**Background**

A small workshop builds remote-controlled robots to order for police units, fire brigades and their training schools. These crews need to look into buildings, cellars and yards before anyone goes in. They want a tracked ground robot with a pair of front flippers, a camera and a lamp. It travels in an ordinary car and works in rain, dust and mud. Now and then it will tip over on a stair.

**Goals**

- Climb and descend stairs of 180 mm rise and 250 mm going, unladen.
- Carry 30 kg of equipment on level ground, and turn on the spot with it.
- Keep up with a walking crew: at least 3.5 km/h on the level.
- Drive for an hour on the level on one charge. The battery is changed outdoors by hand, without tools.
- Send a steady, level picture. The camera looks at least 80° to each side, 25° up and 40° down, and is shielded when the robot rolls over.
- Have a stop on the outside that cuts the drives while the picture stays on. The robot must then stand still, even on the stairs.
- Let a worn track be changed with hand tools.

**Constraints**

- Twenty robots a year.
- With the flippers folded up it fits a boot space 800 mm long, 600 mm wide and 450 mm high.
- Two people lift it: 40 kg with its battery.
- 24 V supply, and 500 W of rated drive power in all.
- Protection to IP54.
- It is a middle-priced product. Cost matters, but a robot that fails on a call costs the crew more than a dearer part.

**Design reasoning**

**What the stairs and the boot ask**

The stair's nosings lie √(180² + 250²) = 308 mm apart. To rest on two of them at every moment, the robot needs 616 mm of flat track. With wheels 240 mm across their tracks, an 800 mm boot allows a wheelbase of 560 mm at most, so the flippers must add length on the ground. I take a 445 mm wheelbase and flippers 228 mm between axles. Lowered by 16°, their bottom run lies parallel to the main tracks and gives 445 + 219 = 664 mm.

My mass estimate is 45.8 kg, so I design for 449 N unladen and 744 N laden. The stair rises at 35.8°: 449 × 0.584 = 262 N, which at the track cord's radius of 109 mm is 14.3 N m a track. Turning on the spot laden, with a grip of 0.8 and the weight spread evenly along the tracks, takes 0.8 × 744 × 0.445 / 4 = 66 N m. Over 472 mm between tracks that is 140 N, or 15.3 N m a track. Rolling drag, at 0.2 of the weight, adds 0.2 × 744 / 2 × 0.109 = 8.1 N m, which makes 23.4 N m.

**Flippers between hull and tracks**

Outboard flippers would meet door frames first, and their shaft would have to run out through the track's drive. I put them inboard, 184 mm from the middle plane, with the main tracks at 236 mm.

Each front axle is then two shafts, one inside the other. A 7075 tube, 40 mm across, turns the flipper in two 6908 bearings. A 20 mm shaft of tempered 420 stainless runs through it to a keyed hub, which carries both the front wheel and the flipper's root wheel, so one motor drives both tracks of a side. The whole laden weight on one front wheel, 88.5 mm outside the nearer bearing, gives 66 N m and 84 MPa in the shaft.

**Two track motors in 290 mm**

Two 200 W gearmotors, 180 mm long, can't lie end to end across a hull 290 mm wide inside. They lie one above the other, 64 mm between axes for 60 mm cans. A 06B chain from 12 to 30 teeth bridges the 155 mm to the axle, where gears would need large wheels. With the 12:1 planetary head the track shaft turns at 100 rpm. It gives 0.64 × 12 × 2.5 × 0.88 = 16.9 N m rated and 42 N m peak. The peak pulls the chain with 42 / 0.0456 = 920 N; such a chain breaks at about 8.9 kN.

**One worm for both flippers**

Either flipper may take the whole load, so separate drives would each need the full 100 W and bring the total to 600 W. One 100 W worm gearmotor therefore turns a cross shaft, and 15:57 gears drive both tubes. It gives 21 × 3.8 × 0.98 = 78 N m at 22°/s. Lifting the front on level flippers takes about 449 × 222 / 673 × 0.228 = 34 N m, with the mass midway between the axles.

The worm locks itself, so a slip clutch limits shocks to about 120 N m. At that torque one gear mesh carries 120 / 0.057 = 2,105 N, or 2,105 / (16 × 2 × 0.29) = 227 MPa at the tooth root, which C45 takes: it yields at about 300 MPa even unhardened. The tube, counted only as the 30 × 22 mm ring inside its keyseats, sees 120,000 × 16 × 30 / (π × (30⁴ − 22⁴)) = 32 MPa. The encoder sits on the cross shaft, so the angle stays true after a slip.

**Wheels, and tracks that come off**

Each wheel is two ribbed PA12 discs that straddle the track's inner teeth. Driven wheels hold a 47-tooth ring between them, with gaps open inward so that dirt can leave. Sintering suits these ribbed shapes at this volume and needs no moulds. The tracks do need moulds: natural rubber is pressed round an endless aramid ply, so there is no joint to open. Four acetal rollers a side back the lower run.

The rear stub axles slide in the side plates, 12 mm forward and 6 mm back, which frees 24 mm of main track. The flipper's tip fork goes back 10 mm and frees 19 mm.

**A hull that closes round the drive**

With bearings seated in the side plates, the gears' 72 mm centres would depend on sealed hull joints. Instead two bulkheads, two gear plates and spigoted pillars form one frame, built on the bench with its chains set. The hull closes round it: a bent 3 mm 5052 pan and two 6 mm 6061 side plates, screwed to square bars and bedded in sealant. Laser cutting, bending, sawing, turning and light milling make nearly all the metal pieces.

The side plates run on behind the hull as two beams. They carry the rear axle and the 30 kg load. The battery comes out upward between them, so a bolted load would call for tools first. Four M5 star knobs hold it instead, screwed into the beams from outside through 4 mm ears on the load's carrier; without a load they stay there on washers. Each laden rear wheel then takes about 240 N. Its stub's M16 thread, 91 mm inside the wheel's middle, sees some 90 MPa from this weight, in 7075, even if the clamped collar takes nothing.

**A level picture under a roof**

Pan and tilt alone would let the horizon lean on rough ground, so the head has three gimbal motors whose axes meet. Camera and lamp sit ahead of the tilt axis: (0.046 × 35 + 0.026 × 37) × 9.81 / 1,000 ≈ 0.025 N m, against 0.06 N m rated. Across the roll axis the tilt motor, its arm and the camera outweigh the lamp by about 0.03 N m. An aluminium roof on a post shelters the head. Its block ends 47 mm ahead of the pan axis and 46 mm beside it, but camera and lamp sweep 62 mm round that axis, so a 4 mm brim reaches 67 mm ahead and 66 mm to each side. The leads rise through the post, and those that go on past the pan motor hang in loops, as ±90° needs no slip ring.

**Battery, stop and wiring**

A 24 V, 15 Ah lithium iron phosphate battery slides in from the rear behind a door with two star knobs. Peak current is 25 + 25 + 6 + 2 = 58 A; the battery gives 60 A, and 100 A for 10 s. The stop button opens a contactor ahead of the three motor drivers. The control board is fed before that contactor, so video stays on. On the hull's side the button would lie within the running track's loop and be out of reach from the other side. It stands in the middle of the rear deck instead, about 270 mm in from both sides and 32 mm higher than the tracks. Its turned aluminium housing ends in a collar 1 mm higher than the button, so a stair edge that lies across it doesn't press it. A load must leave room for the hand there. Both side panels share one switch plate, and a plug closes the left one's spare hole. The harness is tied to the brace over the bulkheads, clear of the chains.

**Building and mending it**

The drive module goes into the pan, then the battery cage with its electronics, then the side plates and deck frame. Only then are the module's feet screwed down, because the side plates place it. Rear axle, flippers, steps, wheels, tracks, deck and head follow. Track motors come out to the rear, once the battery cage and, for the upper one, a motor driver are out of the way. The worm gearmotor doesn't: side plates and module must come off first. I accept that for a stiff gear frame.

**Check against the brief**

- Boot space: met, at 685 × 536 × 404 mm with the flippers upright.
- Mass: missed. The estimate is 45.8 kg against 40 kg; hull, drives and battery make up 30.4 kg of it. They must lose at least 5.8 kg: a smaller battery can still last the hour, if it gives 58 A, and for the rest thinner plates have to be worked out and lighter gearmotors found.
- Stairs: to be tested. The length suffices, but track losses and stair edges come on top of the 14.3 N m. I expect up to 1.5 times the rating, which the motors bear for about two minutes before the drivers throttle.
- 30 kg payload: carrying it on the level is met by calculation, with 8.1 N m of drag a track against 16.9 N m rated. Turning with it is to be tested: it takes 23.4 N m a track if the rollers share the weight evenly, and more if the wheels take most of it; both pass the 16.9 N m rating, though not the 42 N m peak.
- Speed: met, 4.1 km/h.
- Drive power and voltage: met, 2 × 200 + 100 = 500 W at 24 V.
- One hour's driving: to be tested. With a drag of 0.2 and 60 % efficiency the drives take 0.2 × 449 × 1.14 / 0.6 = 171 W. The electronics add some 30 W, so 360 Wh lasts 1.8 h.
- Battery change without tools: met. Two star knobs free the door, and the plug pulls off by hand. A load across the beams has to lift off first, and its four knobs turn by hand.
- Camera angles: met, ±90°, 30° up and 45° down, though past 43° down it looks onto the hull's front edge, and to the side past 8° down onto its own tracks. Raised flippers stand in the side view, and the head droops without power.
- Level picture: missed on the stairs. They lean 36°, but the head rolls only 20° when it looks across them and tilts up only 30° on the way down. Both must pass 36°, with room made for yokes and leads. Steadiness is to be tested.
- Rolling over: missed on stairs, and still to be tested. The brim covers camera and lamp however the head is turned, but a stair edge can still get in below it. Thin guard bars must run from the brim down to the hull; these will cross the picture. Their feet on the sloping nose, and their distance from a head that swings further, have to be worked out.
- Stop: met for drives and picture, with the button on top of the hull, clear of the tracks and within reach from both sides. Whether a gloved hand presses it easily inside its collar is to be tested; if not, the collar must be wider. Standing on the stairs asks about 14.3 / 30 = 0.48 N m of each motor's spring brake; the motor's order must name that torque, and the hold is to be tested.
- Track change: to be tested.
- IP54: to be tested.
- Twenty a year: the processes suit it. Cost: not costed, which must be done before release; the two track moulds are the main tooling.

The model that follows doesn't have the lighter parts, the head's wider angles and the guard bars yet; all of these must be made before its release.

Two more limits remain. The step skirts stand only 19 mm above the ground beside the tracks. The flippers can't hold the whole laden weight at their tips: 744 × 0.228 = 170 N m would slip the clutch. The buyer has yet to say whether his crews can work with both; if not, the skirts must be cut back and the rollers' outer ends, which they carry, held another way, and worm, clutch and gears made stronger.

design.py (build123d, millimetres) builds the pieces and their assembly, and ends with product, the parts list, where each made piece names the folder of its shop programs. Part 1 of 5:

FILE: design.py
"""Tracked reconnaissance robot with two front flippers and a roofed camera gimbal.

The front axle lies at x = 0, the rear is +x, the left side -y. Names that end in _Y are distances from the middle plane.
"""
import math
from collections import defaultdict
from contextlib import contextmanager

from build123d import *


# ---------------------------------------------------------------- axes and pose
AXLE_Z, WHEELBASE = 120, 445
TRACK_Y, FLIPPER_Y = 236, 184
FLIPPER_LENGTH, FLIPPER_UP = 228, 32
FLIPPER_ANGLE = 180 - FLIPPER_UP
FRONT_ANGLE, REAR_ANGLE = 102, 247
PAN_X, HEAD_Z = 25, 275
TILT_X = PAN_X  # the gimbal's three axes meet
LEFT, RIGHT = -1, 1
SIDES = (LEFT, RIGHT)

# ---------------------------------------------------------------- fasteners
PITCH = {3: 0.5, 4: 0.7, 5: 0.8, 6: 1, 16: 2}
CLEAR = {3: 3.4, 4: 4.5, 5: 5.5, 6: 6.6}  # ISO 273 medium
SUNK_HEAD = {4: 9, 5: 11.2, 6: 13.4}  # ISO 10642
CLINCH_HOLE = {4: 5.4}
WASHER_T, LARGE_WASHER_T = {4: 0.8, 5: 1, 6: 1.6}, {5: 2, 6: 1.6}  # ISO 7089; DIN 7349 and ISO 7093
BONDED_SEAL = {4: (4.5, 5.4, 7), 5: (5.7, 7.4, 10)}  # bore of the lip, bore and outside of the ring
STANDOFF_HOLE, STUD_HOLE, TAPPING_PILOT = 4.2, 4, 2.2
INSERT = (6, 8)  # heat-set, M5
LEAD_IN = 0.5
EDGE_BREAK = 0.3  # on the cut edges of side plates and deck; the smaller plates are tumbled
AXLE_TAP, TIP_TAP, ROLLER_TAP, BLOCK_TAP = (6, 13), (5, 10), (4, 9), (4, 9)  # thread and depth

# ---------------------------------------------------------------- hull
HULL_Y, SIDE_T = 145, 6
SIDE_Y = HULL_Y + SIDE_T
SHEET, BEND_R = 3, 4
FLOOR_Z, DECK_Z, NOSE_X, REAR_X = 50, 210, -80, 292
FLOOR_TOP = FLOOR_Z + SHEET
NOSE_LEAN, NOSE_KNEE_Z, CHIN = 33, 154, 30
BROW_X = NOSE_X + (DECK_Z - NOSE_KNEE_Z) * math.tan(math.radians(NOSE_LEAN))
DECK_SEAM_X = -22
PAN_SKIN = [(REAR_X, FLOOR_Z), (NOSE_X + CHIN, FLOOR_Z), (NOSE_X, FLOOR_Z + CHIN), (NOSE_X, NOSE_KNEE_Z), (BROW_X, DECK_Z), (DECK_SEAM_X, DECK_Z)]
PAN_Y, COVER_Y = HULL_Y - 0.2, HULL_Y - 0.5  # sealant fills the pan's gap; deck and door slide between the side plates
GASKET_T, GASKET_GAP = 3, 2  # foam, squeezed by a third against stops
STOP_D = {3: 5.5, 4: 7, 6: 10}
FRAME_T, FRAME_X = 10, -37
FRAME_TOP = DECK_Z - SHEET - GASKET_GAP
FRAME_MID = FRAME_TOP - FRAME_T / 2
FRAME_LOW = FRAME_TOP - FRAME_T
FRAME_OPENING, FRAME_BAYS_X, FRAME_BAY_Y = (-18, 270, 112), ((12, 117), (143, 243)), 127
FRAME_SCREWS_X = (-15, 45, 160, 270)
BAR = 15
BAR_Z, BAR_Y = FLOOR_TOP + BAR / 2, HULL_Y - BAR / 2
CORNER_BAR_X = 48
CORNER_SCREWS_X = (60, 125, 286)
FLOOR_SCREW_X = 90
CROSS_BARS = ((-39.5, BAR_Z), (NOSE_X + SHEET + BAR / 2, 91.5))
CROSS_SCREWS_Y = (-100, 0, 100)
BEAM_TOP, BEAM_END, RAIL_TAB = 208, 482, (58, 260, 222)
SIDE_OUTLINE = [(-88, 86, 12), (-52, FLOOR_Z, 10), (REAR_X + 2, FLOOR_Z, 3), (302, 61, 4), (398, 68, 6), (408, 86, 8), (458, 88, 12), (480, 104, 10),
                (480, 136, 8), (462, 144, 4), (462, 158, 4), (BEAM_END, 168, 8), (BEAM_END, BEAM_TOP, 16), (RAIL_TAB[1] + 5, BEAM_TOP, 3),
                (RAIL_TAB[1], RAIL_TAB[2], 3), (RAIL_TAB[0], RAIL_TAB[2], 3), (RAIL_TAB[0] - 5, BEAM_TOP, 3), (-88, BEAM_TOP, 18)]
LIFTING_EYES = ((-71, 192, 15), (466, 189, 16))
BEAM_HOLES = [(x, BEAM_TOP - 6) for x in (366, 412)]  # tapped, for a load's carrier
LOAD_STUD = SIDE_T + 2 * LARGE_WASHER_T[5]  # two washers keep the place of the carrier's ears
POD_WINDOW = (160, 262, 74, 126, 10)
PANEL_SIZE, PANEL_T, PANEL_FIELD, PANEL_SINK = (252, 48), 4, (55, 38), 1.5
PANEL_SCREWS = [(y, h) for y in (-120, 0, 120) for h in (-19, 19)]
BUMPER = (280, 22, 10)
DOOR_X, DOOR_EAR, DOOR_SEAL_T, DOOR_SEAL_W = REAR_X + 4.3, 28, 6, 10
DOOR_RIB, DOOR_RIBS_Z, DOOR_STUD_Z = (20, 2, 270), (54, 180), 12
DOOR_HOOK, HOOK_D, DOOR_SWING = (315, 200), 7, 30  # a screw head that the ear is hooked under; the door swings shut about it
DOOR_POST_SCREWS = [(REAR_X - BAR / 2, z) for z in (84, 124)]
KNOB, KNOB_STUD, KNOB_HOLE = (311, 96), 15, 6.2

# ---------------------------------------------------------------- deck
DECK_MID_X = 126
DECK_WINDOW = (100, 196, 32, 100)  # two, under the payload plate
STRIP_T, STRIP_ROW, STRIP_BOLT = 4, 156, (131, 122)
STRIP_SCREWS_Y = [42 * k for k in range(-3, 4)]
RAIL_T, RAIL_SCREW_Z = 5, 217
RAIL_SCREWS_X = [first + 9 * k for first in (72, 220) for k in range(4)]
PAYLOAD_X, PAYLOAD_Y, PAYLOAD_T = (33, 216), 123, 5
PAYLOAD_Z = DECK_Z + PAYLOAD_T
PAYLOAD_SCREWS, PAYLOAD_BOLTS = [(68, 0), (208, 0)], [(130, s * 118) for s in SIDES]  # into the deck, and through it into the frame
BOX_X, BOX_Y, BOX_NOTCH, BOX_CORNER = (58, 198), 110, (142, 42), 17
BOX_H, BOX_WALL, LID_T, LID_BOSS = 25, 3, 4, 10
BOX_GROOVES_Z, BOX_GROOVE = range(4, 21, 4), (1, 0.6)
LID_Z = PAYLOAD_Z + BOX_H + GASKET_GAP + LID_T
LID_SCREWS = [(x, s * y) for s in SIDES for x, y in ((79, 104), (64, 76), (177, 104), (132, 48))]
MODULE_X, MODULE_Y, MODULE_SIZE, MODULE_EARS = 128, 76, (90, 44, 20), 50
BOX_SCREWS = [(x, s * y) for s in SIDES for x, y in ((188, 24), (70, 64), (70, 88))]
AERIAL_HOLE, AERIAL_HOLE_D = (161, 7), 4.5
DECK_CABLE_HOLE, DECK_CABLE_D = (168, 0), 22
PUCK, PUCK_D, SEAT_SIZE, SEAT_H = (172, -46), 58, 60, 9
SEAT_SCREWS = [(x, y) for x in (-19, 19) for y in (-26.5, 26.5)]
PUCK_SCREW_R = 15
ANTENNA, ANTENNA_EARS, ANTENNA_PIVOT, ANTENNA_BLADE = (170, 117), 29, 17, (34, 8, 127)
ANTENNA_FOOT = 3.5
ANTENNA_LEAN = {LEFT: 21, RIGHT: 13}
BUTTON, BUTTON_R, BUTTON_SEAT, BUTTON_WALL, BUTTON_COLLAR = (242, 0), (17, 22, 25), 39, 4, 24  # the collar ends 1 above the stop button

# ---------------------------------------------------------------- post, roof and head
POST_X, POST_SIZE, POST_CHAMFER, POST_BORE, POST_TOP = 118, (40, 45), 8, 16, 330
POST_SCREWS = [(x, y) for x in (-10, 10) for y in (-13, 13)]
BASE_X, BASE_Y, BASE_T, BASE_CHAMFER = (-16, 138), 40, 13, 7
ROOF_X, ROOF_Y, ROOF_H, ROOF_CHAMFER = (-22, 140), 46, 20, 9
ROOF_Z = POST_TOP + BASE_T
ROOF_SCREWS, ROOF_SEAT = [(-10, 0), (78, -34), (78, 34), (132, 0)], 9
LOOP_HOLE, LOOP_HOLE_D, LOOP_LEAD_R, LEAD_HOLE_D = (89, -19), 14, 3, 10
ROOF_ROOM, ROOF_WALL = (-2, 126, -28, 28, 8), 3
BRIM_X, BRIM_Y, BRIM_T, BRIM_CUT = (PAN_X - 67, PAN_X + 67), 66, 4, 30  # camera and lamp sweep 62 round the pan axis
STATOR_D, STATOR_H, ROTOR_D, ROTOR_T = 34, 16, 24, 2
STATOR_SCREW_R, ROTOR_SCREW_R, STATOR_SINK = 12, 7, 8
PAN_TOP = POST_TOP + STATOR_SINK
PAN_ROTOR_Z = PAN_TOP - STATOR_H - ROTOR_T
ROLL_BACK_X, TILT_BACK_Y = 75, 46
ROLL_ROTOR_X, TILT_ROTOR_Y = ROLL_BACK_X - STATOR_H - ROTOR_T, TILT_BACK_Y - STATOR_H - ROTOR_T
YOKE_W, YOKE_R = 32, 3
PAN_ARM_SKIN = [(ROLL_BACK_X + SHEET, HEAD_Z - YOKE_W / 2), (ROLL_BACK_X + SHEET, PAN_ROTOR_Z), (PAN_X - YOKE_W / 2, PAN_ROTOR_Z)]
ROLL_ARM_SKIN = [(ROLL_ROTOR_X, -YOKE_W / 2), (ROLL_ROTOR_X, TILT_BACK_Y + SHEET), (TILT_X - YOKE_W / 2, TILT_BACK_Y + SHEET)]
CRADLE_X, CRADLE_LEFT, CRADLE_H, CRADLE_WALL = (6, 47), -27, 25, 3
CRADLE_COLLAR = (6, 1.5)  # long, and proud of top and side
CAMERA_Y, CAMERA_SIZE, CAMERA_SCREW = 10, (32, 30, 29), 7
GIMBAL_BOX, GIMBAL_BOX_X = (24, 24, 5), 33
LAMP_Y, LAMP_D, LAMP_LENGTH = -16.5, 21, 37

# ---------------------------------------------------------------- side pods and steps
POD, POD_SIZE, POD_DEPTH, POD_WALL, POD_PANEL_Z = (211, 124), (138, 140), 18, 3, -12
POD_SCREWS = [(x, z) for x in (-63, 0, 63) for z in (-58, 7, 63) if x or abs(z) > 10]
BEZEL, BEZEL_T, PLATE, PLATE_T = (78, 52), GASKET_GAP, (72, 45), 3
PLATE_SCREWS = [(x, z) for x in (-31, 0, 31) for z in (-18, 18)]
WAIST, WAIST_D = [p for p in PLATE_SCREWS if not p[0]], (7, 14)  # the seal passes inside the two middle screws
SWITCH_X, SOCKET_X, PANEL_WINDOW, PANEL_SEAL = -15, 19, (62, 30), (69, 37)
SWITCH_DEPTH, SOCKET_DEPTH = 36, 22
PANEL_Y = SIDE_Y + GASKET_GAP + POD_DEPTH + BEZEL_T + PLATE_T
STEP_X, STEP_TOP, STEP_Y = WHEELBASE / 2, FLOOR_Z - SHEET, (128, 211, 266)
STEP_LENGTH, STEP_NECK, STEP_CHAMFER, SKIRT_Z = 200, 133, 9.5, 19
STEP_SKIN = [(STEP_Y[2], SKIRT_Z), (STEP_Y[2], STEP_TOP - STEP_CHAMFER), (STEP_Y[2] - STEP_CHAMFER, STEP_TOP), (STEP_Y[0], STEP_TOP)]
STEP_SCREWS_X, LEDGE_SCREW_Y, LEDGE_Y, HANGER_Y = (-45, 0, 45), 160, 168, 221
SKIRT_PITCH, ROLLER_D, ROLLER_W, ROLLER_BORE = 27.5, 26, 38, 8.5
ROLLERS_X = [SKIRT_PITCH * k for k in (-3, -1, 1, 3)]
HANGERS_X = [SKIRT_PITCH * k for k in (-2, 0, 2)]
COMB_Y, COMB_T, FINGER_W, FINGER_Y = (207, 215.3), 12, 12, HANGER_Y + 5  # the fingers end short of the track's teeth
SKIRT_Y, SKIRT_RAIL_T, ROLLER_SHIM = STEP_Y[2] - SHEET, 6, 1.5

# ---------------------------------------------------------------- wheels and tracks
WHEEL_R, TIP_R, GROOVE = 105, 43, 15
WHEEL_HALF, ROOT_HALF, HUB_HALF, TIP_HALF = 22, 16, 13, 16
SPOKES, RIM_R, TIE_R, TIE_BOSS = 8, 93, 78, 12
TIE_SEAT, ROOT_TIE_SEAT = 13, 10.5
HUB_D, HUB_FLANGE_D, HUB_BOLT_R = 42, 70, 27
HUB_SLEEVE = (6.2, 9)  # the hub screws clamp steel sleeves, not the nylon
RING_R, RING_T, RING_SCREW_R, RIM_PLATE_T = (84, 100), 3, 88, 2
ROOT_RING_SEAT = 11  # sunk, so that its screws pass well clear of the root arm
SPINE_R, SPINE_T = (86, 97.5), 5
TIE_SLOT = (TIE_BOSS + 2, TIE_BOSS + 0.6)  # radial: the flanks centre and drive the ring, and the length takes up the prints' shrinkage
CAP_T, CAP_CHAMFER, REAR_CAP_SEAT, CAP_COUNTERBORE = 6, 1.5, 4, 11
TIP_BOLT_R, TIP_SEAT, TIP_WEB_R, TIP_RIM_R, TIP_SPOKES = 23, 11, 29, 36, 12
WHEEL_TEETH, TOOTH_H, TOOTH_W = 47, 6, 13
MAIN_TRACK = dict(width=50, carcass=9, lug=(16, 12, 6), lugs=54, teeth=108)
FLIPPER_TRACK = dict(width=30, carcass=9, lug=(11, 9, 4), lugs=47, teeth=66)
CORD_T, CORD_COVER, CORD_EDGE = 1.5, 3.4, 3  # rubber under the cord ply and beside it
CORD_PINS, CORD_PIN_W = 12, 4  # the mould's pins that hold the ply leave small marks in the track's sides
CORD_LINE = CORD_COVER + CORD_T / 2
ROLLER_Z = AXLE_Z - WHEEL_R + ROLLER_D / 2

# ---------------------------------------------------------------- flippers: u runs from the axle to the tip
GUIDE_T, ARM_T, ROOT_T, FORK_T = 7.5, 5, 8, 4
CORE_HALF = GROOVE / 2 + GUIDE_T
ARM_HALF = CORE_HALF + ARM_T
ROOT_Y = FLIPPER_Y - ARM_HALF - ROOT_T
ROOT_BOLT_R = 32.5
ROOT_FIELDS, ROOT_SINK = ((74, 100, 29), (107, 123, 19)), 1  # sunk in the root arm's inner face: from, to, half width
ARM_BOLTS = [(u, s * v) for u, v in ((113, 29), (130, 26)) for s in SIDES]
GUIDE_BOLTS = [(u, s * v) for u, v in ((109, 59), (174, 38)) for s in SIDES]
WINDOW_U, WINDOW_V, ARM_END = (130, 154), 17, 168
FORK_BACK, FORK_SET = 10, 3  # with its six clamp screws out the fork goes back to change the track; in their slots it is set by 3 each way
CLAMP_U, CLAMP_V, PEG_U, PEG_V = 163, 12.5, 161, 24.5
FORK_U, FORK_V = (ARM_END + FORK_BACK, 187), 20
FORK_SCREW_U, FORK_SCREW_V = 182, 15
ROD_L, ROD_SEAT = 40, 11
GUIDE_U, GUIDE_PLAY, GUIDE_RIM, GUIDE_SINK, SPACER_D = (99, 196), 0.3, 2.5, 3, 10

# ---------------------------------------------------------------- drive module, all
CHAIN_PITCH, ROLLER_CHAIN_D, TOOTH_T = 9.525, 6.35, 5.3  # ISO 606 06B
SMALL_TEETH, LARGE_TEETH, LINKS, SMALL_L, SPROCKET_L = 12, 30, 54, 25, 18
GEAR_MODULE, PINION_TEETH, GEAR_TEETH, PRESSURE_ANGLE, BACKLASH = 2, 15, 57, 20, 0.12  # DIN 867
GEAR_RATIO, CROSS_X = GEAR_TEETH / PINION_TEETH, GEAR_MODULE * (GEAR_TEETH + PINION_TEETH) / 2
BULKHEAD_Y, BULKHEAD_T, BULKHEAD_REAR, MODULE_NOSE = 46, 12, 186, -75.5
BULKHEAD_HALF = AXLE_Z - FLOOR_TOP
BULKHEAD_TOP, BULKHEAD_MID, BULKHEAD_OUT = AXLE_Z + BULKHEAD_HALF, BULKHEAD_Y + BULKHEAD_T / 2, BULKHEAD_Y + BULKHEAD_T
MID_SCREW_X, END_SCREW_X, MID_EAR_X = 88, 178, 80
BULKHEAD_CLEAR = 5.8  # ISO 273 coarse: the side plates place the module, and its feet are screwed down afterwards
PILLAR_D, SPIGOT_D, SPIGOT_L, PILLAR_TAP = 12, 8, 5, (5, 12)
SIDE_PILLARS, MIDDLE_PILLARS = [(-68, 0), (66, 42), (104, -22)], [(-20, -28), (104, -52)]  # from the axle, as seen on the left side
MOTOR_X, MOTOR_DZ, MOTOR_SLIDE = 151.4, 32, (-1, 3)
MOTOR_D, MOTOR_L, MOTOR_BOLT_R, MOTOR_PILOT, MOTOR_PILOT_L = 60, 180, 26, 40, 3
MOTOR_SHAFT_L, MOTOR_WAY = 32, 17
WORM_Y, WORM_W, WORM_HALF, WORM_HIGH, WORM_OFFSET, WORM_BOLT_R = -34, 56, 40, 57, 30, 28  # a worm box of size 030
WORM_MOTOR_D, WORM_REACH, WORM_TILT, WORM_PLUG = 52, 130, 10, (-62, 2, 15)
TORQUE_ARM_T, TORQUE_BUSH = 5, (20, 9)
ENCODER_EARS = [(s * 28, 0) for s in SIDES]
TRACK_SPROCKET_Y = BULKHEAD_Y + MOTOR_SHAFT_L - SPROCKET_L
BEARINGS = {"698": (8, 11.5, 19, 6), "6000": (10, 15.1, 26, 8), "6001": (12, 17, 28, 8), "6002": (15, 20.4, 32, 9), "6004": (20, 27, 42, 12),
            "6904": (20, 25.4, 37, 9), "6908": (40, 47, 62, 12)}  # ISO 15
SEATS = {code: sizes[2] - 0.01 for code, sizes in BEARINGS.items()} | {"6000": 25.92, "698": 18.92}  # N7; tighter in nylon and acetal
FLOATING_SEAT = 32.02  # H7, right through: the track shaft's inner bearing finds its own place along it
HOUSING_SEAT, TUBE_SEAT, HUB_SEAT = (SEATS[code] / 2 for code in ("6908", "6004", "6904"))
KEYS = {"small": (5, 5, 22, 3), "pinion": (5, 5, 32, 3), "worm": (5, 5, 40, 3), "sprocket": (6, 6, 22, 3.5), "hub": (6, 6, 40, 3.5),
        "tube": (12, 8, 25, 5)}  # DIN 6885: wide, high, long, sunk
RUN_OUT = {"tube": 12}  # this seat is open at one end, for a key of form AB
CIRCLIPS = {15: (14.3, 1.1, 1, 19.4), 40: (37.5, 1.85, 1.75, 46.3), 42: (44.5, 1.85, 1.75, 36.3)}  # DIN 471, 471, 472: groove, its width, the ring's, its free edge
SEAL_W = 7  # DIN 3760
HOUSING_Y, HOUSING_D, HOUSING_BOLT_R, HOUSING_SPIGOT, FLANGE_T = 109, 74, 49, 84, 8
OUTER_BEARING_Y, WHEEL_BEARING_Y = 125, 141.5
GEAR_PLATE_T = 10
GEAR_PLATE_Y = HULL_Y - FLANGE_T - GEAR_PLATE_T
GEAR_Y, GEAR_FACE, GEAR_HUB_D, GEAR_RIM_R, GEAR_WEB = HOUSING_Y - KEYS["tube"][2], (89, 105), 56, 50, 5
PINION_Y, PINION_FACE, PINION_L, PINION_HUB_D = 88, 18, 38, 24
TUBE_Y = (79, ROOT_Y + ROOT_T)
TUBE_D, JOURNAL_D, END_JOURNAL_D = 40.02, 20.01, 15.01  # m6 and k6 in their bearings
HUB_Y = (180, 241)
HUB_KEY_Y = 212
SEAL_RING_Y = WHEEL_BEARING_Y + BEARINGS["6004"][3]
HOUSING = [(HOUSING_SEAT, HOUSING_Y, -0.5), (HOUSING_D / 2 - 0.02, HOUSING_Y, -1), (HOUSING_D / 2 - 0.02, HULL_Y - FLANGE_T), (56, HULL_Y - FLANGE_T, -0.5), (56, HULL_Y, -0.5),
           (HOUSING_SPIGOT / 2, HULL_Y), (HOUSING_SPIGOT / 2, HULL_Y + 5, -0.5), (39, HULL_Y + 5, -0.5), (39, HULL_Y), (HOUSING_SEAT, HULL_Y, -0.5),
           (HOUSING_SEAT, OUTER_BEARING_Y), (28, OUTER_BEARING_Y), (28, HOUSING_Y + 12), (HOUSING_SEAT, HOUSING_Y + 12)]
TUBE = [(11, TUBE_Y[0], -0.5), (19.98, TUBE_Y[0], -0.8), (19.98, HOUSING_Y), (TUBE_D / 2, HOUSING_Y + 1), (TUBE_D / 2, OUTER_BEARING_Y + 12),
        (23, OUTER_BEARING_Y + 12), (23, OUTER_BEARING_Y + 13), (25, OUTER_BEARING_Y + 13, -0.8), (25, ROOT_Y - FLANGE_T, 0.4), (38, ROOT_Y - FLANGE_T, -0.5), (38, ROOT_Y, -0.5),
        (25, ROOT_Y), (25, TUBE_Y[1], -0.5), (TUBE_SEAT, TUBE_Y[1], -0.5), (TUBE_SEAT, WHEEL_BEARING_Y), (17, WHEEL_BEARING_Y), (17, WHEEL_BEARING_Y - 1),
        (13.5, WHEEL_BEARING_Y - 1), (13.5, WHEEL_BEARING_Y - 5), (11, WHEEL_BEARING_Y - 5)]
SHAFT_SHOULDER = BULKHEAD_Y + BEARINGS["6002"][3]
SHAFT = [(0, BULKHEAD_Y), (END_JOURNAL_D / 2, BULKHEAD_Y, -0.5), (END_JOURNAL_D / 2, SHAFT_SHOULDER), (9.98, SHAFT_SHOULDER, -0.5), (9.98, WHEEL_BEARING_Y - 3, 0.4),
         (12, WHEEL_BEARING_Y - 3), (12, WHEEL_BEARING_Y), (JOURNAL_D / 2, WHEEL_BEARING_Y), (JOURNAL_D / 2, SEAL_RING_Y - 1), (9.98, SEAL_RING_Y),
         (9.98, HUB_Y[1] - 0.5, -0.8), (0, HUB_Y[1] - 0.5)]
CROSS_HALF, CROSS_SHOULDER = GEAR_PLATE_Y + BEARINGS["6001"][3], GEAR_PLATE_Y - 0.2
CROSS_D, CROSS_END_D = 14.99, 11.99  # g6: it turns slowly to and fro, and slides out of its four bearings
CROSS_SHAFT = [(0, -CROSS_HALF), (CROSS_END_D / 2, -CROSS_HALF, -0.8), (CROSS_END_D / 2, -CROSS_SHOULDER), (CROSS_D / 2, -CROSS_SHOULDER, -0.3),
               (CROSS_D / 2, CROSS_SHOULDER, -0.3), (CROSS_END_D / 2, CROSS_SHOULDER), (CROSS_END_D / 2, CROSS_HALF, -0.8), (0, CROSS_HALF)]
FRONT_HUB = [(10, HUB_Y[0], -0.5), (HUB_D / 2, HUB_Y[0], -0.8), (HUB_D / 2, FLIPPER_Y + HUB_HALF), (HUB_FLANGE_D / 2, FLIPPER_Y + HUB_HALF, -0.5),
             (HUB_FLANGE_D / 2, TRACK_Y - HUB_HALF, -0.5), (HUB_D / 2, TRACK_Y - HUB_HALF), (HUB_D / 2, HUB_Y[1], -0.8), (10, HUB_Y[1], -0.5)]

# ---------------------------------------------------------------- rear axle
REAR_HUB_Y, CARRIER_T, STUB_END, STUB_COLLAR = 205, 10, 118, (40, 180)
CARRIER_Y = SIDE_Y + CARRIER_T
CARRIER_X, CARRIER_HALF = (382, 470), 22
AXLE_SLACK, AXLE_TAKE_UP = 12, 6  # forward, to lift the track's teeth over a rim, and back
CARRIER_BOLTS = [(400, AXLE_Z - 9), (400, AXLE_Z + 9)]
GUIDE_SCREWS = [(434, 179), (424, 161), (444, 161)]
JACK_X, JACK_HALF, JACK_T, JACK_Y, JACK_FLUTE = (334, 366), 36, 14, SIDE_Y + 7, 2
JACK_SCREWS = [(350, AXLE_Z - 28), (350, AXLE_Z + 28)]
REAR_HUB = [(HUB_SEAT, REAR_HUB_Y, -0.5), (HUB_FLANGE_D / 2, REAR_HUB_Y, -1), (HUB_FLANGE_D / 2, TRACK_Y - HUB_HALF, -0.5), (HUB_D / 2, TRACK_Y - HUB_HALF),
            (HUB_D / 2, HUB_Y[1], -0.5), (HUB_SEAT, HUB_Y[1], -0.5), (HUB_SEAT, HUB_Y[1] - 9), (16, HUB_Y[1] - 9), (16, REAR_HUB_Y + 9), (HUB_SEAT, REAR_HUB_Y + 9)]
STUB = [(0, STUB_END), (8, STUB_END, -1.5), (8, CARRIER_Y), (STUB_COLLAR[0] / 2, CARRIER_Y, -0.5), (STUB_COLLAR[0] / 2, STUB_COLLAR[1], -1), (12.5, STUB_COLLAR[1], 0.4),
        (12.5, REAR_HUB_Y, -0.3), (10, REAR_HUB_Y), (10, HUB_Y[1] - 0.5, -0.8), (0, HUB_Y[1] - 0.5)]
STUB_D, STUB_THREAD, CROSS_TUBE_D, CROSS_TUBE_BORE, CROSS_TUBE_THREAD = 16, 29, 28, 14, 32
REAR_CAP = [(0, 0), (42, 0, -0.5), (42, 4), (22, 13), (0, 13)]

# ---------------------------------------------------------------- battery and electronics, all
BATTERY = (REAR_X - BULKHEAD_REAR, 200, 110)
SLIDE, SLIDE_Y, HEADROOM = (100, 25, 3), 60, 0.5
BATTERY_Z, BATTERY_LEAD_IN, HANDLE_Z, PAD, PAD_Z = FLOOR_TOP + SLIDE[2], 3, 86, (70, 16), 118
PLUG_X, PLUG_Z, PLUG_SIZE, PLUG_PITCH, PLUG_ROOM = 236, 148, (22, 21, 10), 11, (64, 36)  # XT90; it faces the door, with room for two fingers
CAGE_T, CAGE_X, CAGE_Y, CAGE_FOOT = 2, (188, 290), BATTERY[1] / 2 + 2.5, 127
CAGE_TOP = BATTERY_Z + BATTERY[2] + HEADROOM + SLIDE[2] + CAGE_T
CAGE_SKIN = [(CAGE_FOOT, FLOOR_TOP + CAGE_T), (CAGE_Y, FLOOR_TOP + CAGE_T), (CAGE_Y, CAGE_TOP), (-CAGE_Y, CAGE_TOP), (-CAGE_Y, FLOOR_TOP + CAGE_T), (-CAGE_FOOT, FLOOR_TOP + CAGE_T)]
CAGE_SCREWS = [(x, s * 117) for x in (200, 278) for s in SIDES]
BOARD, BOARD_SIZE, BOARD_T = (232, -36), (76, 116), 1.6
BOARD_HOLES = [(x, y) for x in (-33, 33) for y in (-53, 53)]
BOARD_Z = CAGE_TOP - CAGE_T + 8
CONTACTOR, FUSE, RELAY_EARS = (208, 60), (256, 60), 28
DRIVER, DRIVER_SIZE, DRIVER_EARS, DRIVER_PLUGS, FLIPPER_DRIVER_X = (226, 150), (50, 100, 22), 45, 25, 0
CONTACTOR_SIZE, FUSE_SIZE, TERMINAL_H, TERMINAL_PITCH = (32, 44, 26), (48, 44, 22), 7, 32
BOARD_PLUGS = {"supply": (-9, 50), "stop": (-7, -50), "service": (15, -50), "main switch": (22, 49), "right driver": (-32, 40), "deck": (-32, 24), "head": (-32, 5),
               "encoder": (-32, -12), "flipper driver": (-32, -26), "left driver": (-32, -40)}


# ================================================================ modelling helpers
def polar(r, angle):
    return r * math.cos(math.radians(angle)), r * math.sin(math.radians(angle))


def circle_of(r, count, start=0):
    return [polar(r, start + 360 * k / count) for k in range(count)]


def outline_face(corners):
    """The face inside corners (x, y), (x, y, radius) or (x, y, -chamfer)."""
    points, ends, edges = [Vector(c[0], c[1]) for c in corners], [], []
    for k, p in enumerate(points):
        size = corners[k][2] if len(corners[k]) > 2 else 0
        back, on = (points[k - 1] - p).normalized(), (points[(k + 1) % len(points)] - p).normalized()
        half = math.radians(back.get_angle(on)) / 2
        cut = size / math.tan(half) if size > 0 else -size
        middle = p + (back + on).normalized() * (size / math.sin(half) - size) if size > 0 else None
        ends.append((p + back * cut, middle, p + on * cut))
    for (a, middle, b), following in zip(ends, ends[1:] + ends[:1]):
        if (a - b).length > 1e-6:
            edges.append(Edge.make_line(a, b) if middle is None else Edge.make_three_point_arc(a, middle, b))
        if (following[0] - b).length > 1e-6:
            edges.append(Edge.make_line(b, following[0]))
    face = Face(Wire(edges))
    return face if face.normal_at().Z > 0 else -face


class Outline(BaseSketchObject):
    """A sketch object from corners, each sharp, rounded or chamfered."""

    _applies_to = [BuildSketch._tag]

    def __init__(self, corners, mode=Mode.ADD):
        super().__init__(outline_face(corners), 0, None, mode)


def mirrored(half):
    """Corners above the x axis, followed by their images below it."""
    return [*half, *[(c[0], -c[1], *c[2:]) for c in reversed(half)]]


def box_corners(x0, x1, y0, y1, size=0):
    return [(x0, y0, size), (x1, y0, size), (x1, y1, size), (x0, y1, size)]


def folded(skin, thick, radius, hand):
    """The section of a bent sheet: one skin as given, the other to its left (hand 1) or right (-1)."""
    points = [Vector(*p) for p in skin]
    ways = [(b - a).normalized() for a, b in zip(points, points[1:])]
    normals = [Vector(-w.Y, w.X) * hand for w in ways]
    near, far = [], []
    for k, p in enumerate(points):
        a, b = max(k - 1, 0), min(k, len(ways) - 1)
        q = p + (normals[a] + normals[b]) * (thick / (1 + normals[a].dot(normals[b])))
        turn = hand * ways[a].cross(ways[b]).Z
        radii = (0, 0) if a == b else (radius + thick, radius) if turn > 0 else (radius, radius + thick)
        near.append((p.X, p.Y, radii[0]))
        far.append((q.X, q.Y, radii[1]))
    return near + far[::-1]


def spot(x, y, z, way=(0, 0, 1)):
    """A place on a face whose z axis points out of the material."""
    return Plane((x, y, z), z_dir=way).location


def spots(points, z, way=1):
    return [spot(x, y, z, (0, 0, way)) for x, y in points]


def cut_at(places, profile):
    tool = Solid.revolve(Plane.XZ * outline_face(profile), 360, Axis.Z)
    with Locations(*places):
        add(tool, mode=Mode.SUBTRACT)


def drill(d, depth, places):
    cut_at(places, box_corners(0, d / 2, -depth, 0))


def tapped(d, depth, places):
    """Blind threads, drilled three pitches deeper."""
    core, deep = round(d - PITCH[d], 1) / 2, depth + 3 * PITCH[d]
    cut_at(places, [(0, 0), (d / 2, 0), (d / 2, -depth), (core, -depth), (core, -deep), (0, -deep - 0.6 * core)])


def bearing_seat(d, depth, places):
    cut_at(places, [(0, 0), (d / 2 + LEAD_IN, 0), (d / 2, -LEAD_IN), (d / 2, -depth), (0, -depth)])


def countersunk(d, depth, places):
    head, hole = SUNK_HEAD[d] / 2, CLEAR[d] / 2
    cut_at(places, [(0, 0), (head, 0), (hole, hole - head), (hole, -depth), (0, -depth)])


def holes(d, points):
    with Locations(*points):
        Circle(d / 2, mode=Mode.SUBTRACT)


def seat_corners(key):
    wide, _, long, _ = KEYS[key]
    return box_corners(-long / 2 - RUN_OUT.get(key, 0), long / 2, -wide / 2, wide / 2, wide / 2)


def keyseat(key, shaft_d, z, turn=0):
    """A round-ended seat for a parallel key, on the +x side of a shaft along z, or turned from there."""
    _, high, _, sunk = KEYS[key]
    seat = Solid.extrude(Plane((shaft_d / 2 - sunk, 0, z), (0, 0, 1), (1, 0, 0)) * outline_face(seat_corners(key)), (high, 0, 0))
    add(seat.rotate(Axis.Z, turn), mode=Mode.SUBTRACT)


def clip_groove(size, z, way):
    """The groove of a circlip that bears on a face at z and lies on its upper (way 1) or lower side."""
    groove, wide, _, edge = CIRCLIPS[size]
    cut_at([Pos(Z=z)], box_corners(groove / 2, edge / 2, 0, way * wide))


def keyway_top(key, bore):
    return bore / 2 + KEYS[key][1] - KEYS[key][3] + 0.3


def keyed_bore(key, bore):
    Circle(bore / 2, mode=Mode.SUBTRACT)
    Rectangle(keyway_top(key, bore), KEYS[key][0], align=(Align.MIN, Align.CENTER), mode=Mode.SUBTRACT)


def turned(profile):
    """A piece of revolution about z from its (radius, z) corners."""
    with BuildPart() as part:
        with BuildSketch(Plane.XZ):
            Outline(profile)
        revolve(axis=Axis.Z)
    return part.part


def sleeve(bore, outside, length, edge=0.3):
    return box_corners(bore / 2, outside / 2, 0, length, -edge)


STANDING = (Align.CENTER, Align.CENTER, Align.MIN)


# ================================================================ belts and chains
class Wrap:
    """The way of a belt round two wheels, the first at the origin and the second on +x, counted in teeth."""

    def __init__(self, r0, r1, centres, teeth0, teeth, teeth1=None):
        self.r0, self.r1, self.centres, self.teeth = r0, r1, centres, teeth
        self.leave = math.degrees(math.acos((r0 - r1) / centres))
        self.step0, self.step1 = 360 / teeth0, 360 / (teeth1 or teeth0 * r1 / r0)
        self.on0, self.on1 = (360 - 2 * self.leave) / self.step0, 2 * self.leave / self.step1
        self.run = (teeth - self.on0 - self.on1) / 2

    def at(self, n):
        """x, y and the outward direction, n teeth on from where the belt meets the first wheel."""
        n %= self.teeth
        turn = self.leave + n * self.step0
        if n <= self.on0:
            return (*polar(self.r0, turn), turn)
        n -= self.on0
        if self.run <= n <= self.run + self.on1:
            turn = (n - self.run) * self.step1 - self.leave
            x, y = polar(self.r1, turn)
            return x + self.centres, y, turn
        share, turn = (n / self.run, -self.leave) if n < self.run else ((self.teeth - self.on0 - n) / self.run, self.leave)
        x, y = polar(self.r0 + share * (self.r1 - self.r0), turn)
        return x + share * self.centres, y, turn

    def places(self, count, gap_angle=0):
        """Even places along it, the first in a tooth gap of the first wheel, which has one at gap_angle."""
        first = (gap_angle - self.leave) / self.step0 % 1
        return [Location((x, y), turn) for x, y, turn in (self.at(first + k * self.teeth / count) for k in range(count))]

    def far_gap(self, gap_angle):
        """The angle of a tooth gap of the second wheel."""
        return self.at((gap_angle - self.leave) / self.step0 % 1 + round(self.on0 + self.run + self.on1 / 2))[2]

    def face(self, grow):
        (x0, y0), (x1, y1) = polar(self.r0 + grow, self.leave), polar(self.r1 + grow, self.leave)
        a, b, c, d = (x0, y0), (x0, -y0), (self.centres + x1, -y1), (self.centres + x1, y1)
        return Face(Wire([Edge.make_three_point_arc(a, (-self.r0 - grow, 0), b), Edge.make_line(b, c),
                          Edge.make_three_point_arc(c, (self.centres + self.r1 + grow, 0), d), Edge.make_line(d, a)]))


def pitch_radius(teeth):
    return CHAIN_PITCH / 2 / math.sin(math.pi / teeth)


MOTOR_ANGLE = math.degrees(math.atan2(MOTOR_DZ, MOTOR_X))
TRACK_CHAIN = Wrap(pitch_radius(LARGE_TEETH), pitch_radius(SMALL_TEETH), math.hypot(MOTOR_X, MOTOR_DZ), LARGE_TEETH, LINKS, SMALL_TEETH)
MAIN_WRAP = Wrap(WHEEL_R, WHEEL_R, WHEELBASE, WHEEL_TEETH, MAIN_TRACK["teeth"])
FLIPPER_WRAP = Wrap(WHEEL_R, TIP_R, FLIPPER_LENGTH, WHEEL_TEETH, FLIPPER_TRACK["teeth"], WHEEL_TEETH * (TIP_R + CORD_LINE) / (WHEEL_R + CORD_LINE))


def cord_ply(wrap, width):
    """The aramid ply that carries a track's pull. It lies in the middle of the carcass, with rubber all round it."""
    with BuildPart() as ply:
        with BuildSketch():
            add(wrap.face(CORD_COVER + CORD_T))
            add(wrap.face(CORD_COVER), mode=Mode.SUBTRACT)
        extrude(amount=width / 2 - CORD_EDGE, both=True)
    return ply.part


def make_main_cord():
    return cord_ply(MAIN_WRAP, MAIN_TRACK["width"])


def make_flipper_cord():
    return cord_ply(FLIPPER_WRAP, FLIPPER_TRACK["width"])


def rubber_track(wrap, gap_angle, cord, width, carcass, lug, lugs, teeth, spine=0):
    foot, top, high = lug
    with BuildPart() as track:
        with BuildSketch():
            add(wrap.face(carcass))
            with Locations(*wrap.places(lugs, gap_angle)):
                Outline(mirrored([(carcass - 2, foot / 2 + 0.5), (carcass + high, top / 2)]))
            add(wrap.face(0), mode=Mode.SUBTRACT)
        extrude(amount=width / 2, both=True)
        with BuildSketch():  # inner teeth that drive and guide it
            with Locations(*wrap.places(teeth, gap_angle)):
                Outline(mirrored([(-TOOTH_H, 2.1), (1.5, 4.4)]))
        extrude(amount=TOOTH_W / 2, both=True)
        if spine:
            with BuildSketch():
                add(wrap.face(carcass + high - 2))
                add(wrap.face(carcass - 1), mode=Mode.SUBTRACT)
            extrude(amount=spine / 2, both=True)
        add(cord, mode=Mode.SUBTRACT)
        with BuildSketch():
            with Locations(*wrap.places(CORD_PINS, gap_angle)):
                Outline(mirrored([(CORD_COVER + 0.2, CORD_PIN_W / 2), (CORD_COVER + CORD_T - 0.2, CORD_PIN_W / 2)]))
        extrude(amount=width / 2, both=True, mode=Mode.SUBTRACT)
    return track.part


def make_main_track():
    return rubber_track(MAIN_WRAP, FRONT_ANGLE, make_main_cord(), spine=16, **MAIN_TRACK)


def make_flipper_track():
    return rubber_track(FLIPPER_WRAP, FRONT_ANGLE - FLIPPER_ANGLE, make_flipper_cord(), **FLIPPER_TRACK)


# ================================================================ hull
def nose_places():
    """The middles of the two nose panels, on the pan's skin."""
    up, back = polar(27, NOSE_LEAN)
    out_x, out_z = polar(1, 180 - NOSE_LEAN)
    return [Plane((NOSE_X, 0, NOSE_KNEE_Z - 26.5), (0, 1, 0), (-1, 0, 0)).location,
            Plane((NOSE_X + back, 0, NOSE_KNEE_Z + up), (0, 1, 0), (out_x, 0, out_z)).location]


STRIP_SCREWS = [(DECK_MID_X + s * STRIP_ROW, y) for s in SIDES for y in STRIP_SCREWS_Y]
STRIP_BOLTS = [(DECK_MID_X + a * STRIP_BOLT[0], b * STRIP_BOLT[1]) for a in SIDES for b in SIDES]
MID_SCREWS = [(MID_SCREW_X, s * BULKHEAD_MID) for s in SIDES]
FOOT_SCREWS, BRACE_SCREWS = [*MID_SCREWS, (END_SCREW_X, -BULKHEAD_MID)], [*MID_SCREWS, (END_SCREW_X, BULKHEAD_MID)]
DRIVER_STUDS = [(FLIPPER_DRIVER_X, s * DRIVER_EARS) for s in SIDES]
CORNER_FLOOR_X = [FLOOR_SCREW_X, *[STEP_X + x for x in STEP_SCREWS_X]]
POD_HOLES = [(POD[0] + x, POD[1] + z) for x, z in POD_SCREWS]
HOUSING_BOLTS, GEAR_PLATE_BOLTS = circle_of(HOUSING_BOLT_R, 6), circle_of(HOUSING_BOLT_R, 6, 30)
AXLE_SLOT, AXLE_SLOT_OFF = AXLE_SLACK + AXLE_TAKE_UP, (AXLE_SLACK - AXLE_TAKE_UP) / 2


def make_side_plate():
    with BuildPart() as plate:
        with BuildSketch():
            Outline(SIDE_OUTLINE)
            for x, z, d in LIFTING_EYES:
                holes(d, [(x, z)])
            holes(HOUSING_SPIGOT + 0.3, [(0, AXLE_Z)])
            holes(CLEAR[5], [(x, AXLE_Z + z) for x, z in HOUSING_BOLTS])
            holes(CLEAR[5], [*CROSS_BARS, *GUIDE_SCREWS, *[(x, BAR_Z) for x in CORNER_SCREWS_X], *[(x, FRAME_MID) for x in FRAME_SCREWS_X]])
            holes(4, [DOOR_HOOK, *POD_HOLES, *[(x, RAIL_SCREW_Z) for x in RAIL_SCREWS_X], *[(DRIVER[0] + s * DRIVER_EARS, DRIVER[1]) for s in SIDES]])
            holes(5, JACK_SCREWS + DOOR_POST_SCREWS + BEAM_HOLES)
            holes(6, [*CARRIER_BOLTS, KNOB])
            with Locations((WHEELBASE - AXLE_SLOT_OFF, AXLE_Z)):
                SlotCenterToCenter(AXLE_SLOT, 16.4, mode=Mode.SUBTRACT)
            Outline(box_corners(*POD_WINDOW), mode=Mode.SUBTRACT)
        extrude(amount=SIDE_T)
    return plate.part


def make_hull_pan():
    with BuildPart() as pan:
        with BuildSketch(Plane.XZ):
            Outline(folded(PAN_SKIN, SHEET, BEND_R, -1))
        extrude(amount=PAN_Y, both=True)
        drill(BULKHEAD_CLEAR, SHEET, spots(FOOT_SCREWS, FLOOR_Z, -1))
        drill(CLEAR[5], SHEET, spots([(x, s * BAR_Y) for x in CORNER_FLOOR_X for s in SIDES], FLOOR_Z, -1))
        drill(CLEAR[4], SHEET, spots([*CAGE_SCREWS, *[(CROSS_BARS[0][0], y) for y in CROSS_SCREWS_Y]], FLOOR_Z, -1))
        drill(STUD_HOLE, SHEET, spots(DRIVER_STUDS, FLOOR_Z, -1))
        drill(CLEAR[4], SHEET, [spot(NOSE_X, y, CROSS_BARS[1][1], (-1, 0, 0)) for y in CROSS_SCREWS_Y])
        drill(CLINCH_HOLE[4], SHEET, [place * Pos(*p) for place in nose_places() for p in PANEL_SCREWS])
        drill(CLEAR[4], SHEET, spots([p for p in STRIP_SCREWS if p[0] < DECK_SEAM_X], DECK_Z))
    return pan.part


def make_corner_bar():
    with BuildPart() as bar:
        with BuildSketch(Plane.YZ.offset(CORNER_BAR_X)):
            Rectangle(BAR, BAR)
        extrude(amount=REAR_X - CORNER_BAR_X)
        drill(5, BAR, [spot(x, BAR / 2, 0, (0, 1, 0)) for x in CORNER_SCREWS_X])
        drill(5, BAR, [spot(x, 0, BAR / 2) for x in CORNER_FLOOR_X])
    return bar.part


def make_cross_bar():
    with BuildPart() as bar:
        with BuildSketch(Plane.XZ):
            Rectangle(BAR, BAR)
        extrude(amount=HULL_Y, both=True)
        tapped(5, 12, [spot(0, s * HULL_Y, 0, (0, s, 0)) for s in SIDES])
        drill(4, BAR, [spot(0, y, BAR / 2) for y in CROSS_SCREWS_Y])
    return bar.part


def frame_sketch(screw, bolt):
    front, rear, half = FRAME_OPENING
    Outline(box_corners(FRAME_X, REAR_X, -HULL_Y, HULL_Y))
    bays = [corner for a, b in FRAME_BAYS_X for corner in ((a, half, 4), (a, FRAME_BAY_Y, 8), (b, FRAME_BAY_Y, 8), (b, half, 4))]
    Outline(mirrored([(front, half, 10), *bays, (rear, half, 10)]), mode=Mode.SUBTRACT)
    holes(screw, STRIP_SCREWS + PAYLOAD_BOLTS)
    holes(bolt, STRIP_BOLTS)


def make_deck_frame():
    with BuildPart() as frame:
        with BuildSketch():
            frame_sketch(4, 6)
        extrude(amount=FRAME_T)
        tapped(5, 12, [spot(x, s * HULL_Y, FRAME_T / 2, (0, s, 0)) for x in FRAME_SCREWS_X for s in SIDES])
    return frame.part


def make_deck_gasket():
    with BuildPart() as gasket:
        with BuildSketch():
            frame_sketch(STOP_D[4], STOP_D[6])
        extrude(amount=GASKET_T)
    return gasket.part


def make_deck():
    with BuildPart() as deck:
        with BuildSketch():
            Outline(box_corners(DECK_SEAM_X + 0.5, REAR_X, -COVER_Y, COVER_Y, 1))
            holes(CLEAR[4], [p for p in STRIP_SCREWS if p[0] > DECK_SEAM_X] + PAYLOAD_BOLTS)
            holes(CLEAR[6], STRIP_BOLTS)
            holes(CLINCH_HOLE[4], PAYLOAD_SCREWS)
            holes(CLEAR[4], BUTTON_HOLES)
            holes(LEAD_HOLE_D, [BUTTON])
            holes(CLEAR[5], [(POST_X + x, y) for x, y in POST_SCREWS])
            holes(POST_BORE, [(POST_X, 0)])
            holes(DECK_CABLE_D, [DECK_CABLE_HOLE])
            for s in SIDES:
                Outline(box_corners(*DECK_WINDOW[:2], s * DECK_WINDOW[2], s * DECK_WINDOW[3], 10), mode=Mode.SUBTRACT)
        extrude(amount=SHEET)
    return deck.part


def make_deck_strip():
    ear = STRIP_BOLT[0] - 14
    with BuildPart() as strip:
        with BuildSketch():
            Outline(mirrored([(STRIP_ROW + 9, 134, 6), (ear, 134, 4), (ear, 110, 4), (STRIP_ROW - 11, 110, 4)]))
            holes(CLEAR[4], [(STRIP_ROW, y) for y in STRIP_SCREWS_Y])
            holes(CLEAR[6], [(STRIP_BOLT[0], s * STRIP_BOLT[1]) for s in SIDES])
        extrude(amount=STRIP_T)
    return strip.part


def make_rail():
    foot, top = BEAM_TOP, 260
    with BuildPart() as rail:
        with BuildSketch():
            Outline([(56, foot, 1), (264, foot, 1), (252, 228, 8), (268, 246, 3), (259, top - 1, 5), (112, top, 20), (66, 249, 8), (65, 224, 6)])
            Outline([(103, 222, 3), (213, 222, 3), (216, 247, 6), (110, 247, 6), (101, 243, 4)], mode=Mode.SUBTRACT)
            Outline([(75, 225, 6), (93, 225, 6), (93, 246, 7), (75, 242, 7)], mode=Mode.SUBTRACT)
            Outline(box_corners(224, 243, 225, 246, 7), mode=Mode.SUBTRACT)
            with Locations((170, 253.2)), GridLocations(27, 0, 5, 1):
                SlotOverall(15, 4, mode=Mode.SUBTRACT)
            holes(CLEAR[4], [(x, RAIL_SCREW_Z) for x in RAIL_SCREWS_X])
        extrude(amount=RAIL_T)
    return rail.part


def make_nose_panel():
    long, high = PANEL_FIELD
    with BuildPart() as panel:
        with BuildSketch():
            RectangleRounded(*PANEL_SIZE, 5)
            holes(CLEAR[4], PANEL_SCREWS)
        extrude(amount=PANEL_T)
        with BuildSketch(Plane.XY.offset(PANEL_T)):
            with GridLocations(120, 0, 2, 1), GridLocations(long - 0.5, 0, 2, 1):
                RectangleRounded(long - 4, high, 3.5)
        extrude(amount=-PANEL_SINK, mode=Mode.SUBTRACT)
    return panel.part


def make_bumper():
    with BuildPart() as bumper:
        with BuildSketch():
            RectangleRounded(*BUMPER[:2], 3)
            holes(7.7, [(y, 0) for y in CROSS_SCREWS_Y])  # they grip spacer sleeves of 8
        extrude(amount=BUMPER[2])
    return bumper.part


DOOR_SKIN = [(DOOR_X + DOOR_EAR, COVER_Y), (DOOR_X, COVER_Y), (DOOR_X, -COVER_Y), (DOOR_X + DOOR_EAR, -COVER_Y)]


def door_studs(x):
    return [spot(x, y, z + DOOR_STUD_Z, (1, 0, 0)) for z in DOOR_RIBS_Z for y in CROSS_SCREWS_Y]

def make_rear_door():
    with BuildPart() as door:
        with BuildSketch(Plane.XY.offset(FLOOR_Z)):
            Outline(folded(DOOR_SKIN, SHEET, BEND_R, 1))
        extrude(amount=FRAME_TOP - FLOOR_Z)
        with BuildSketch(Plane.XZ):
            tip = DOOR_X + DOOR_EAR
            Outline([(DOOR_X, FLOOR_Z), (tip - 14, FLOOR_Z), (tip, FLOOR_Z + 20), (tip, FRAME_TOP, 2), (DOOR_X, FRAME_TOP)])
            with Locations((DOOR_HOOK[0], FRAME_TOP)):  # the notch that takes the hook
                SlotCenterToCenter(2 * (FRAME_TOP - DOOR_HOOK[1]), HOOK_D + 0.4, rotation=90, mode=Mode.SUBTRACT)
        extrude(amount=HULL_Y, both=True, mode=Mode.INTERSECT)
        drill(KNOB_HOLE, SHEET, [spot(KNOB[0], s * COVER_Y, KNOB[1], (0, s, 0)) for s in SIDES])
        drill(STUD_HOLE, SHEET, door_studs(DOOR_X + SHEET))
    return door.part


def make_door_rib():  # keeps the door flat against its seal
    leg, wall, long = DOOR_RIB
    with BuildPart() as rib:
        with BuildSketch(Plane.XZ):
            Outline([(0, 0), (leg, 0), (leg, wall), (wall, wall), (wall, leg), (0, leg)])
        extrude(amount=long / 2, both=True)
        drill(CLEAR[4], wall, [spot(0, y, DOOR_STUD_Z, (-1, 0, 0)) for y in CROSS_SCREWS_Y])
    return rib.part


def make_door_post():  # the seal's land between corner bar and deck frame
    with BuildPart() as post:
        with BuildSketch(Plane.XY.offset(FLOOR_TOP + BAR)):
            Rectangle(BAR, BAR)
        extrude(amount=FRAME_LOW - FLOOR_TOP - BAR)
        drill(CLEAR[5], BAR, [spot(0, BAR / 2, z, (0, 1, 0)) for _, z in DOOR_POST_SCREWS])
    return post.part


def make_door_seal():  # a frame, squeezed by a good quarter
    wide, high = 2 * (COVER_Y - SHEET - BEND_R), FRAME_TOP - FLOOR_Z
    with BuildPart() as seal:
        with BuildSketch():
            RectangleRounded(wide, high, 2)
            RectangleRounded(wide - 2 * DOOR_SEAL_W, high - 2 * DOOR_SEAL_W, 2, mode=Mode.SUBTRACT)
        extrude(amount=DOOR_SEAL_T)
    return seal.part


def make_slide_strip():  # the battery slides between four of them
    with BuildPart() as strip:
        Box(*SLIDE, align=(Align.MAX, Align.CENTER, Align.MIN))
    return strip.part


def make_battery_pad():  # on the door; it presses the battery against the bulkheads
    with BuildPart() as pad:
        with BuildSketch():
            RectangleRounded(*PAD, 2)
        extrude(amount=DOOR_SEAL_T)
    return pad.part


def make_battery_cage():
    with BuildPart() as cage:
        with BuildSketch(Plane.YZ.offset(CAGE_X[0])):
            Outline(folded(CAGE_SKIN, CAGE_T, CAGE_T, 1))
        extrude(amount=CAGE_X[1] - CAGE_X[0])
        with BuildSketch(Plane.XY.offset(CAGE_TOP)):  # the battery's leads rise here
            with Locations((CAGE_X[1], 0)):
                RectangleRounded(36, 24, 5)
        extrude(amount=-CAGE_T, mode=Mode.SUBTRACT)
        with BuildSketch(Plane.XZ):  # a window in each wall
            Outline(box_corners(CAGE_X[0] + 16, CAGE_X[1] - 16, FLOOR_TOP + 22, CAGE_TOP - 20, 10))
        extrude(amount=CAGE_FOOT, both=True, mode=Mode.SUBTRACT)
        drill(CLINCH_HOLE[4], CAGE_T, spots(CAGE_SCREWS, FLOOR_TOP, -1))
        drill(CLINCH_HOLE[4], CAGE_T, spots([(x, y + s * RELAY_EARS) for x, y in (CONTACTOR, FUSE) for s in SIDES], CAGE_TOP))
        drill(STANDOFF_HOLE, CAGE_T, spots([(BOARD[0] + x, BOARD[1] + y) for x, y in BOARD_HOLES], CAGE_TOP))
    return cage.part


def make_control_board():
    with BuildPart() as board:
        with BuildSketch():
            Rectangle(*BOARD_SIZE)
            holes(3.2, BOARD_HOLES)
        extrude(amount=BOARD_T)
    return board.part


# ================================================================ drives
MOTOR_BOLTS = circle_of(MOTOR_BOLT_R, 4, -MOTOR_ANGLE)  # in line with the chain and square to it, so that no strand hides a head
BULKHEAD_PILLARS = [*SIDE_PILLARS, *[(x, s * z) for x, z in MIDDLE_PILLARS for s in SIDES]]


def make_bulkhead():
    rear, edge, bay = BULKHEAD_REAR, BULKHEAD_HALF, MOTOR_X - MOTOR_D / 2 - 3
    slide, motor = MOTOR_SLIDE[1] - MOTOR_SLIDE[0], (MOTOR_X + sum(MOTOR_SLIDE) / 2, -MOTOR_DZ)
    with BuildPart() as wall:
        with BuildSketch():  # open to the rear, so that both motors slide out through the battery's room
            front = mirrored([(MID_EAR_X, edge, 2), (MID_EAR_X - 4, 51, 4), (56, 51, 6), (42, 36, 10), (-27, 36, 8), (MODULE_NOSE, 7, 6)])
            Outline([(rear, -edge, 2), (rear, 0, 2), (bay, 0, MOTOR_D / 2), (bay, edge, 2), *front])
            Outline(box_corners(MOTOR_X, rear, -MOTOR_DZ - MOTOR_WAY / 2, -MOTOR_DZ + MOTOR_WAY / 2), mode=Mode.SUBTRACT)
            holes(26, [(CROSS_X, 0)])
            holes(22, [(-40, 0), (98, 30)])
            with Locations(*[(34, s * 19) for s in SIDES]):
                SlotOverall(32, 15, mode=Mode.SUBTRACT)
            holes(SPIGOT_D, BULKHEAD_PILLARS)
            holes(CLEAR[5], [(CROSS_X + x, z) for x, z in ENCODER_EARS])
            with Locations(motor):  # slots to tension the chain
                SlotCenterToCenter(slide, 27, mode=Mode.SUBTRACT)
                with Locations(*MOTOR_BOLTS[1:]):
                    SlotCenterToCenter(slide, CLEAR[5], mode=Mode.SUBTRACT)
        extrude(amount=BULKHEAD_T)
        with BuildSketch():  # guides the motor's pilot
            with Locations(motor):
                SlotCenterToCenter(slide, MOTOR_PILOT + 0.2)
        extrude(amount=MOTOR_PILOT_L + 0.5, mode=Mode.SUBTRACT)
        bearing_seat(FLOATING_SEAT, BULKHEAD_T, spots([(0, 0)], 0, -1))
        bearing_seat(SEATS["6002"], BEARINGS["6002"][3], spots([(CROSS_X, 0)], 0, -1))
        tapped(5, 12, [spot(x, s * edge, BULKHEAD_T / 2, (0, s, 0)) for x, s in ((MID_SCREW_X, 1), (MID_SCREW_X, -1), (END_SCREW_X, -1))])
    return wall.part


def make_gear_plate():  # holds the housing, the pinion's outer bearing and the pillars in line
    with BuildPart() as plate:
        with BuildSketch():
            Circle(45)
            with Locations(*GEAR_PLATE_BOLTS):
                Circle(7)
            Outline([(10, -43), (116, -29, 8), (70, 52, 8), (10, 43)])
            Outline(mirrored([(-40, 20), (MODULE_NOSE, 7, 6)]))
            holes(23, [(CROSS_X, 0)])
            holes(SPIGOT_D, SIDE_PILLARS)
            holes(CLEAR[5], GEAR_PLATE_BOLTS)
        extrude(amount=GEAR_PLATE_T)
        bearing_seat(HOUSING_D, GEAR_PLATE_T, spots([(0, 0)], 0, -1))
        bearing_seat(SEATS["6001"], BEARINGS["6001"][3], spots([(CROSS_X, 0)], 0, -1))
    return plate.part


def pillar_profile(long):
    """A spigot at each end, which fits a reamed hole."""
    r, spigot = PILLAR_D / 2, SPIGOT_D / 2 - 0.01
    return [(0, -SPIGOT_L), (spigot, -SPIGOT_L, -0.5), (spigot, 0), (r, 0, -0.3), (r, long, -0.3), (spigot, long), (spigot, long + SPIGOT_L, -0.5), (0, long + SPIGOT_L)]


SIDE_PILLAR_L, MIDDLE_PILLAR_L = GEAR_PLATE_Y - BULKHEAD_OUT, 2 * BULKHEAD_Y


def pillar(long):
    with BuildPart() as bar:
        with BuildSketch(Plane.XZ):
            Outline(pillar_profile(long))
        revolve(axis=Axis.Z)
        tapped(*PILLAR_TAP, [spot(0, 0, -SPIGOT_L, (0, 0, -1)), spot(0, 0, long + SPIGOT_L)])
    return bar.part


def make_side_pillar():
    return pillar(SIDE_PILLAR_L)


def make_middle_pillar():
    return pillar(MIDDLE_PILLAR_L)


TORQUE_EYE = (MIDDLE_PILLARS[0][0] - CROSS_X, -MIDDLE_PILLARS[0][1])


def make_torque_arm():  # the worm box rides on its shaft; this only keeps it from turning
    with BuildPart() as arm:
        with BuildSketch():
            Circle(WORM_BOLT_R + 8)
            with Locations(Pos(*TORQUE_EYE) * Rot(Z=math.degrees(math.atan(TORQUE_EYE[1] / TORQUE_EYE[0])))):
                Circle(15)
                Outline(mirrored([(0, 10), (math.hypot(*TORQUE_EYE) - 20, 20)]))
            holes(30, [(0, 0)])
            holes(TORQUE_BUSH[0], [TORQUE_EYE])
            holes(CLEAR[5], circle_of(WORM_BOLT_R, 4, 45 - WORM_TILT))
        extrude(amount=TORQUE_ARM_T)
    return arm.part
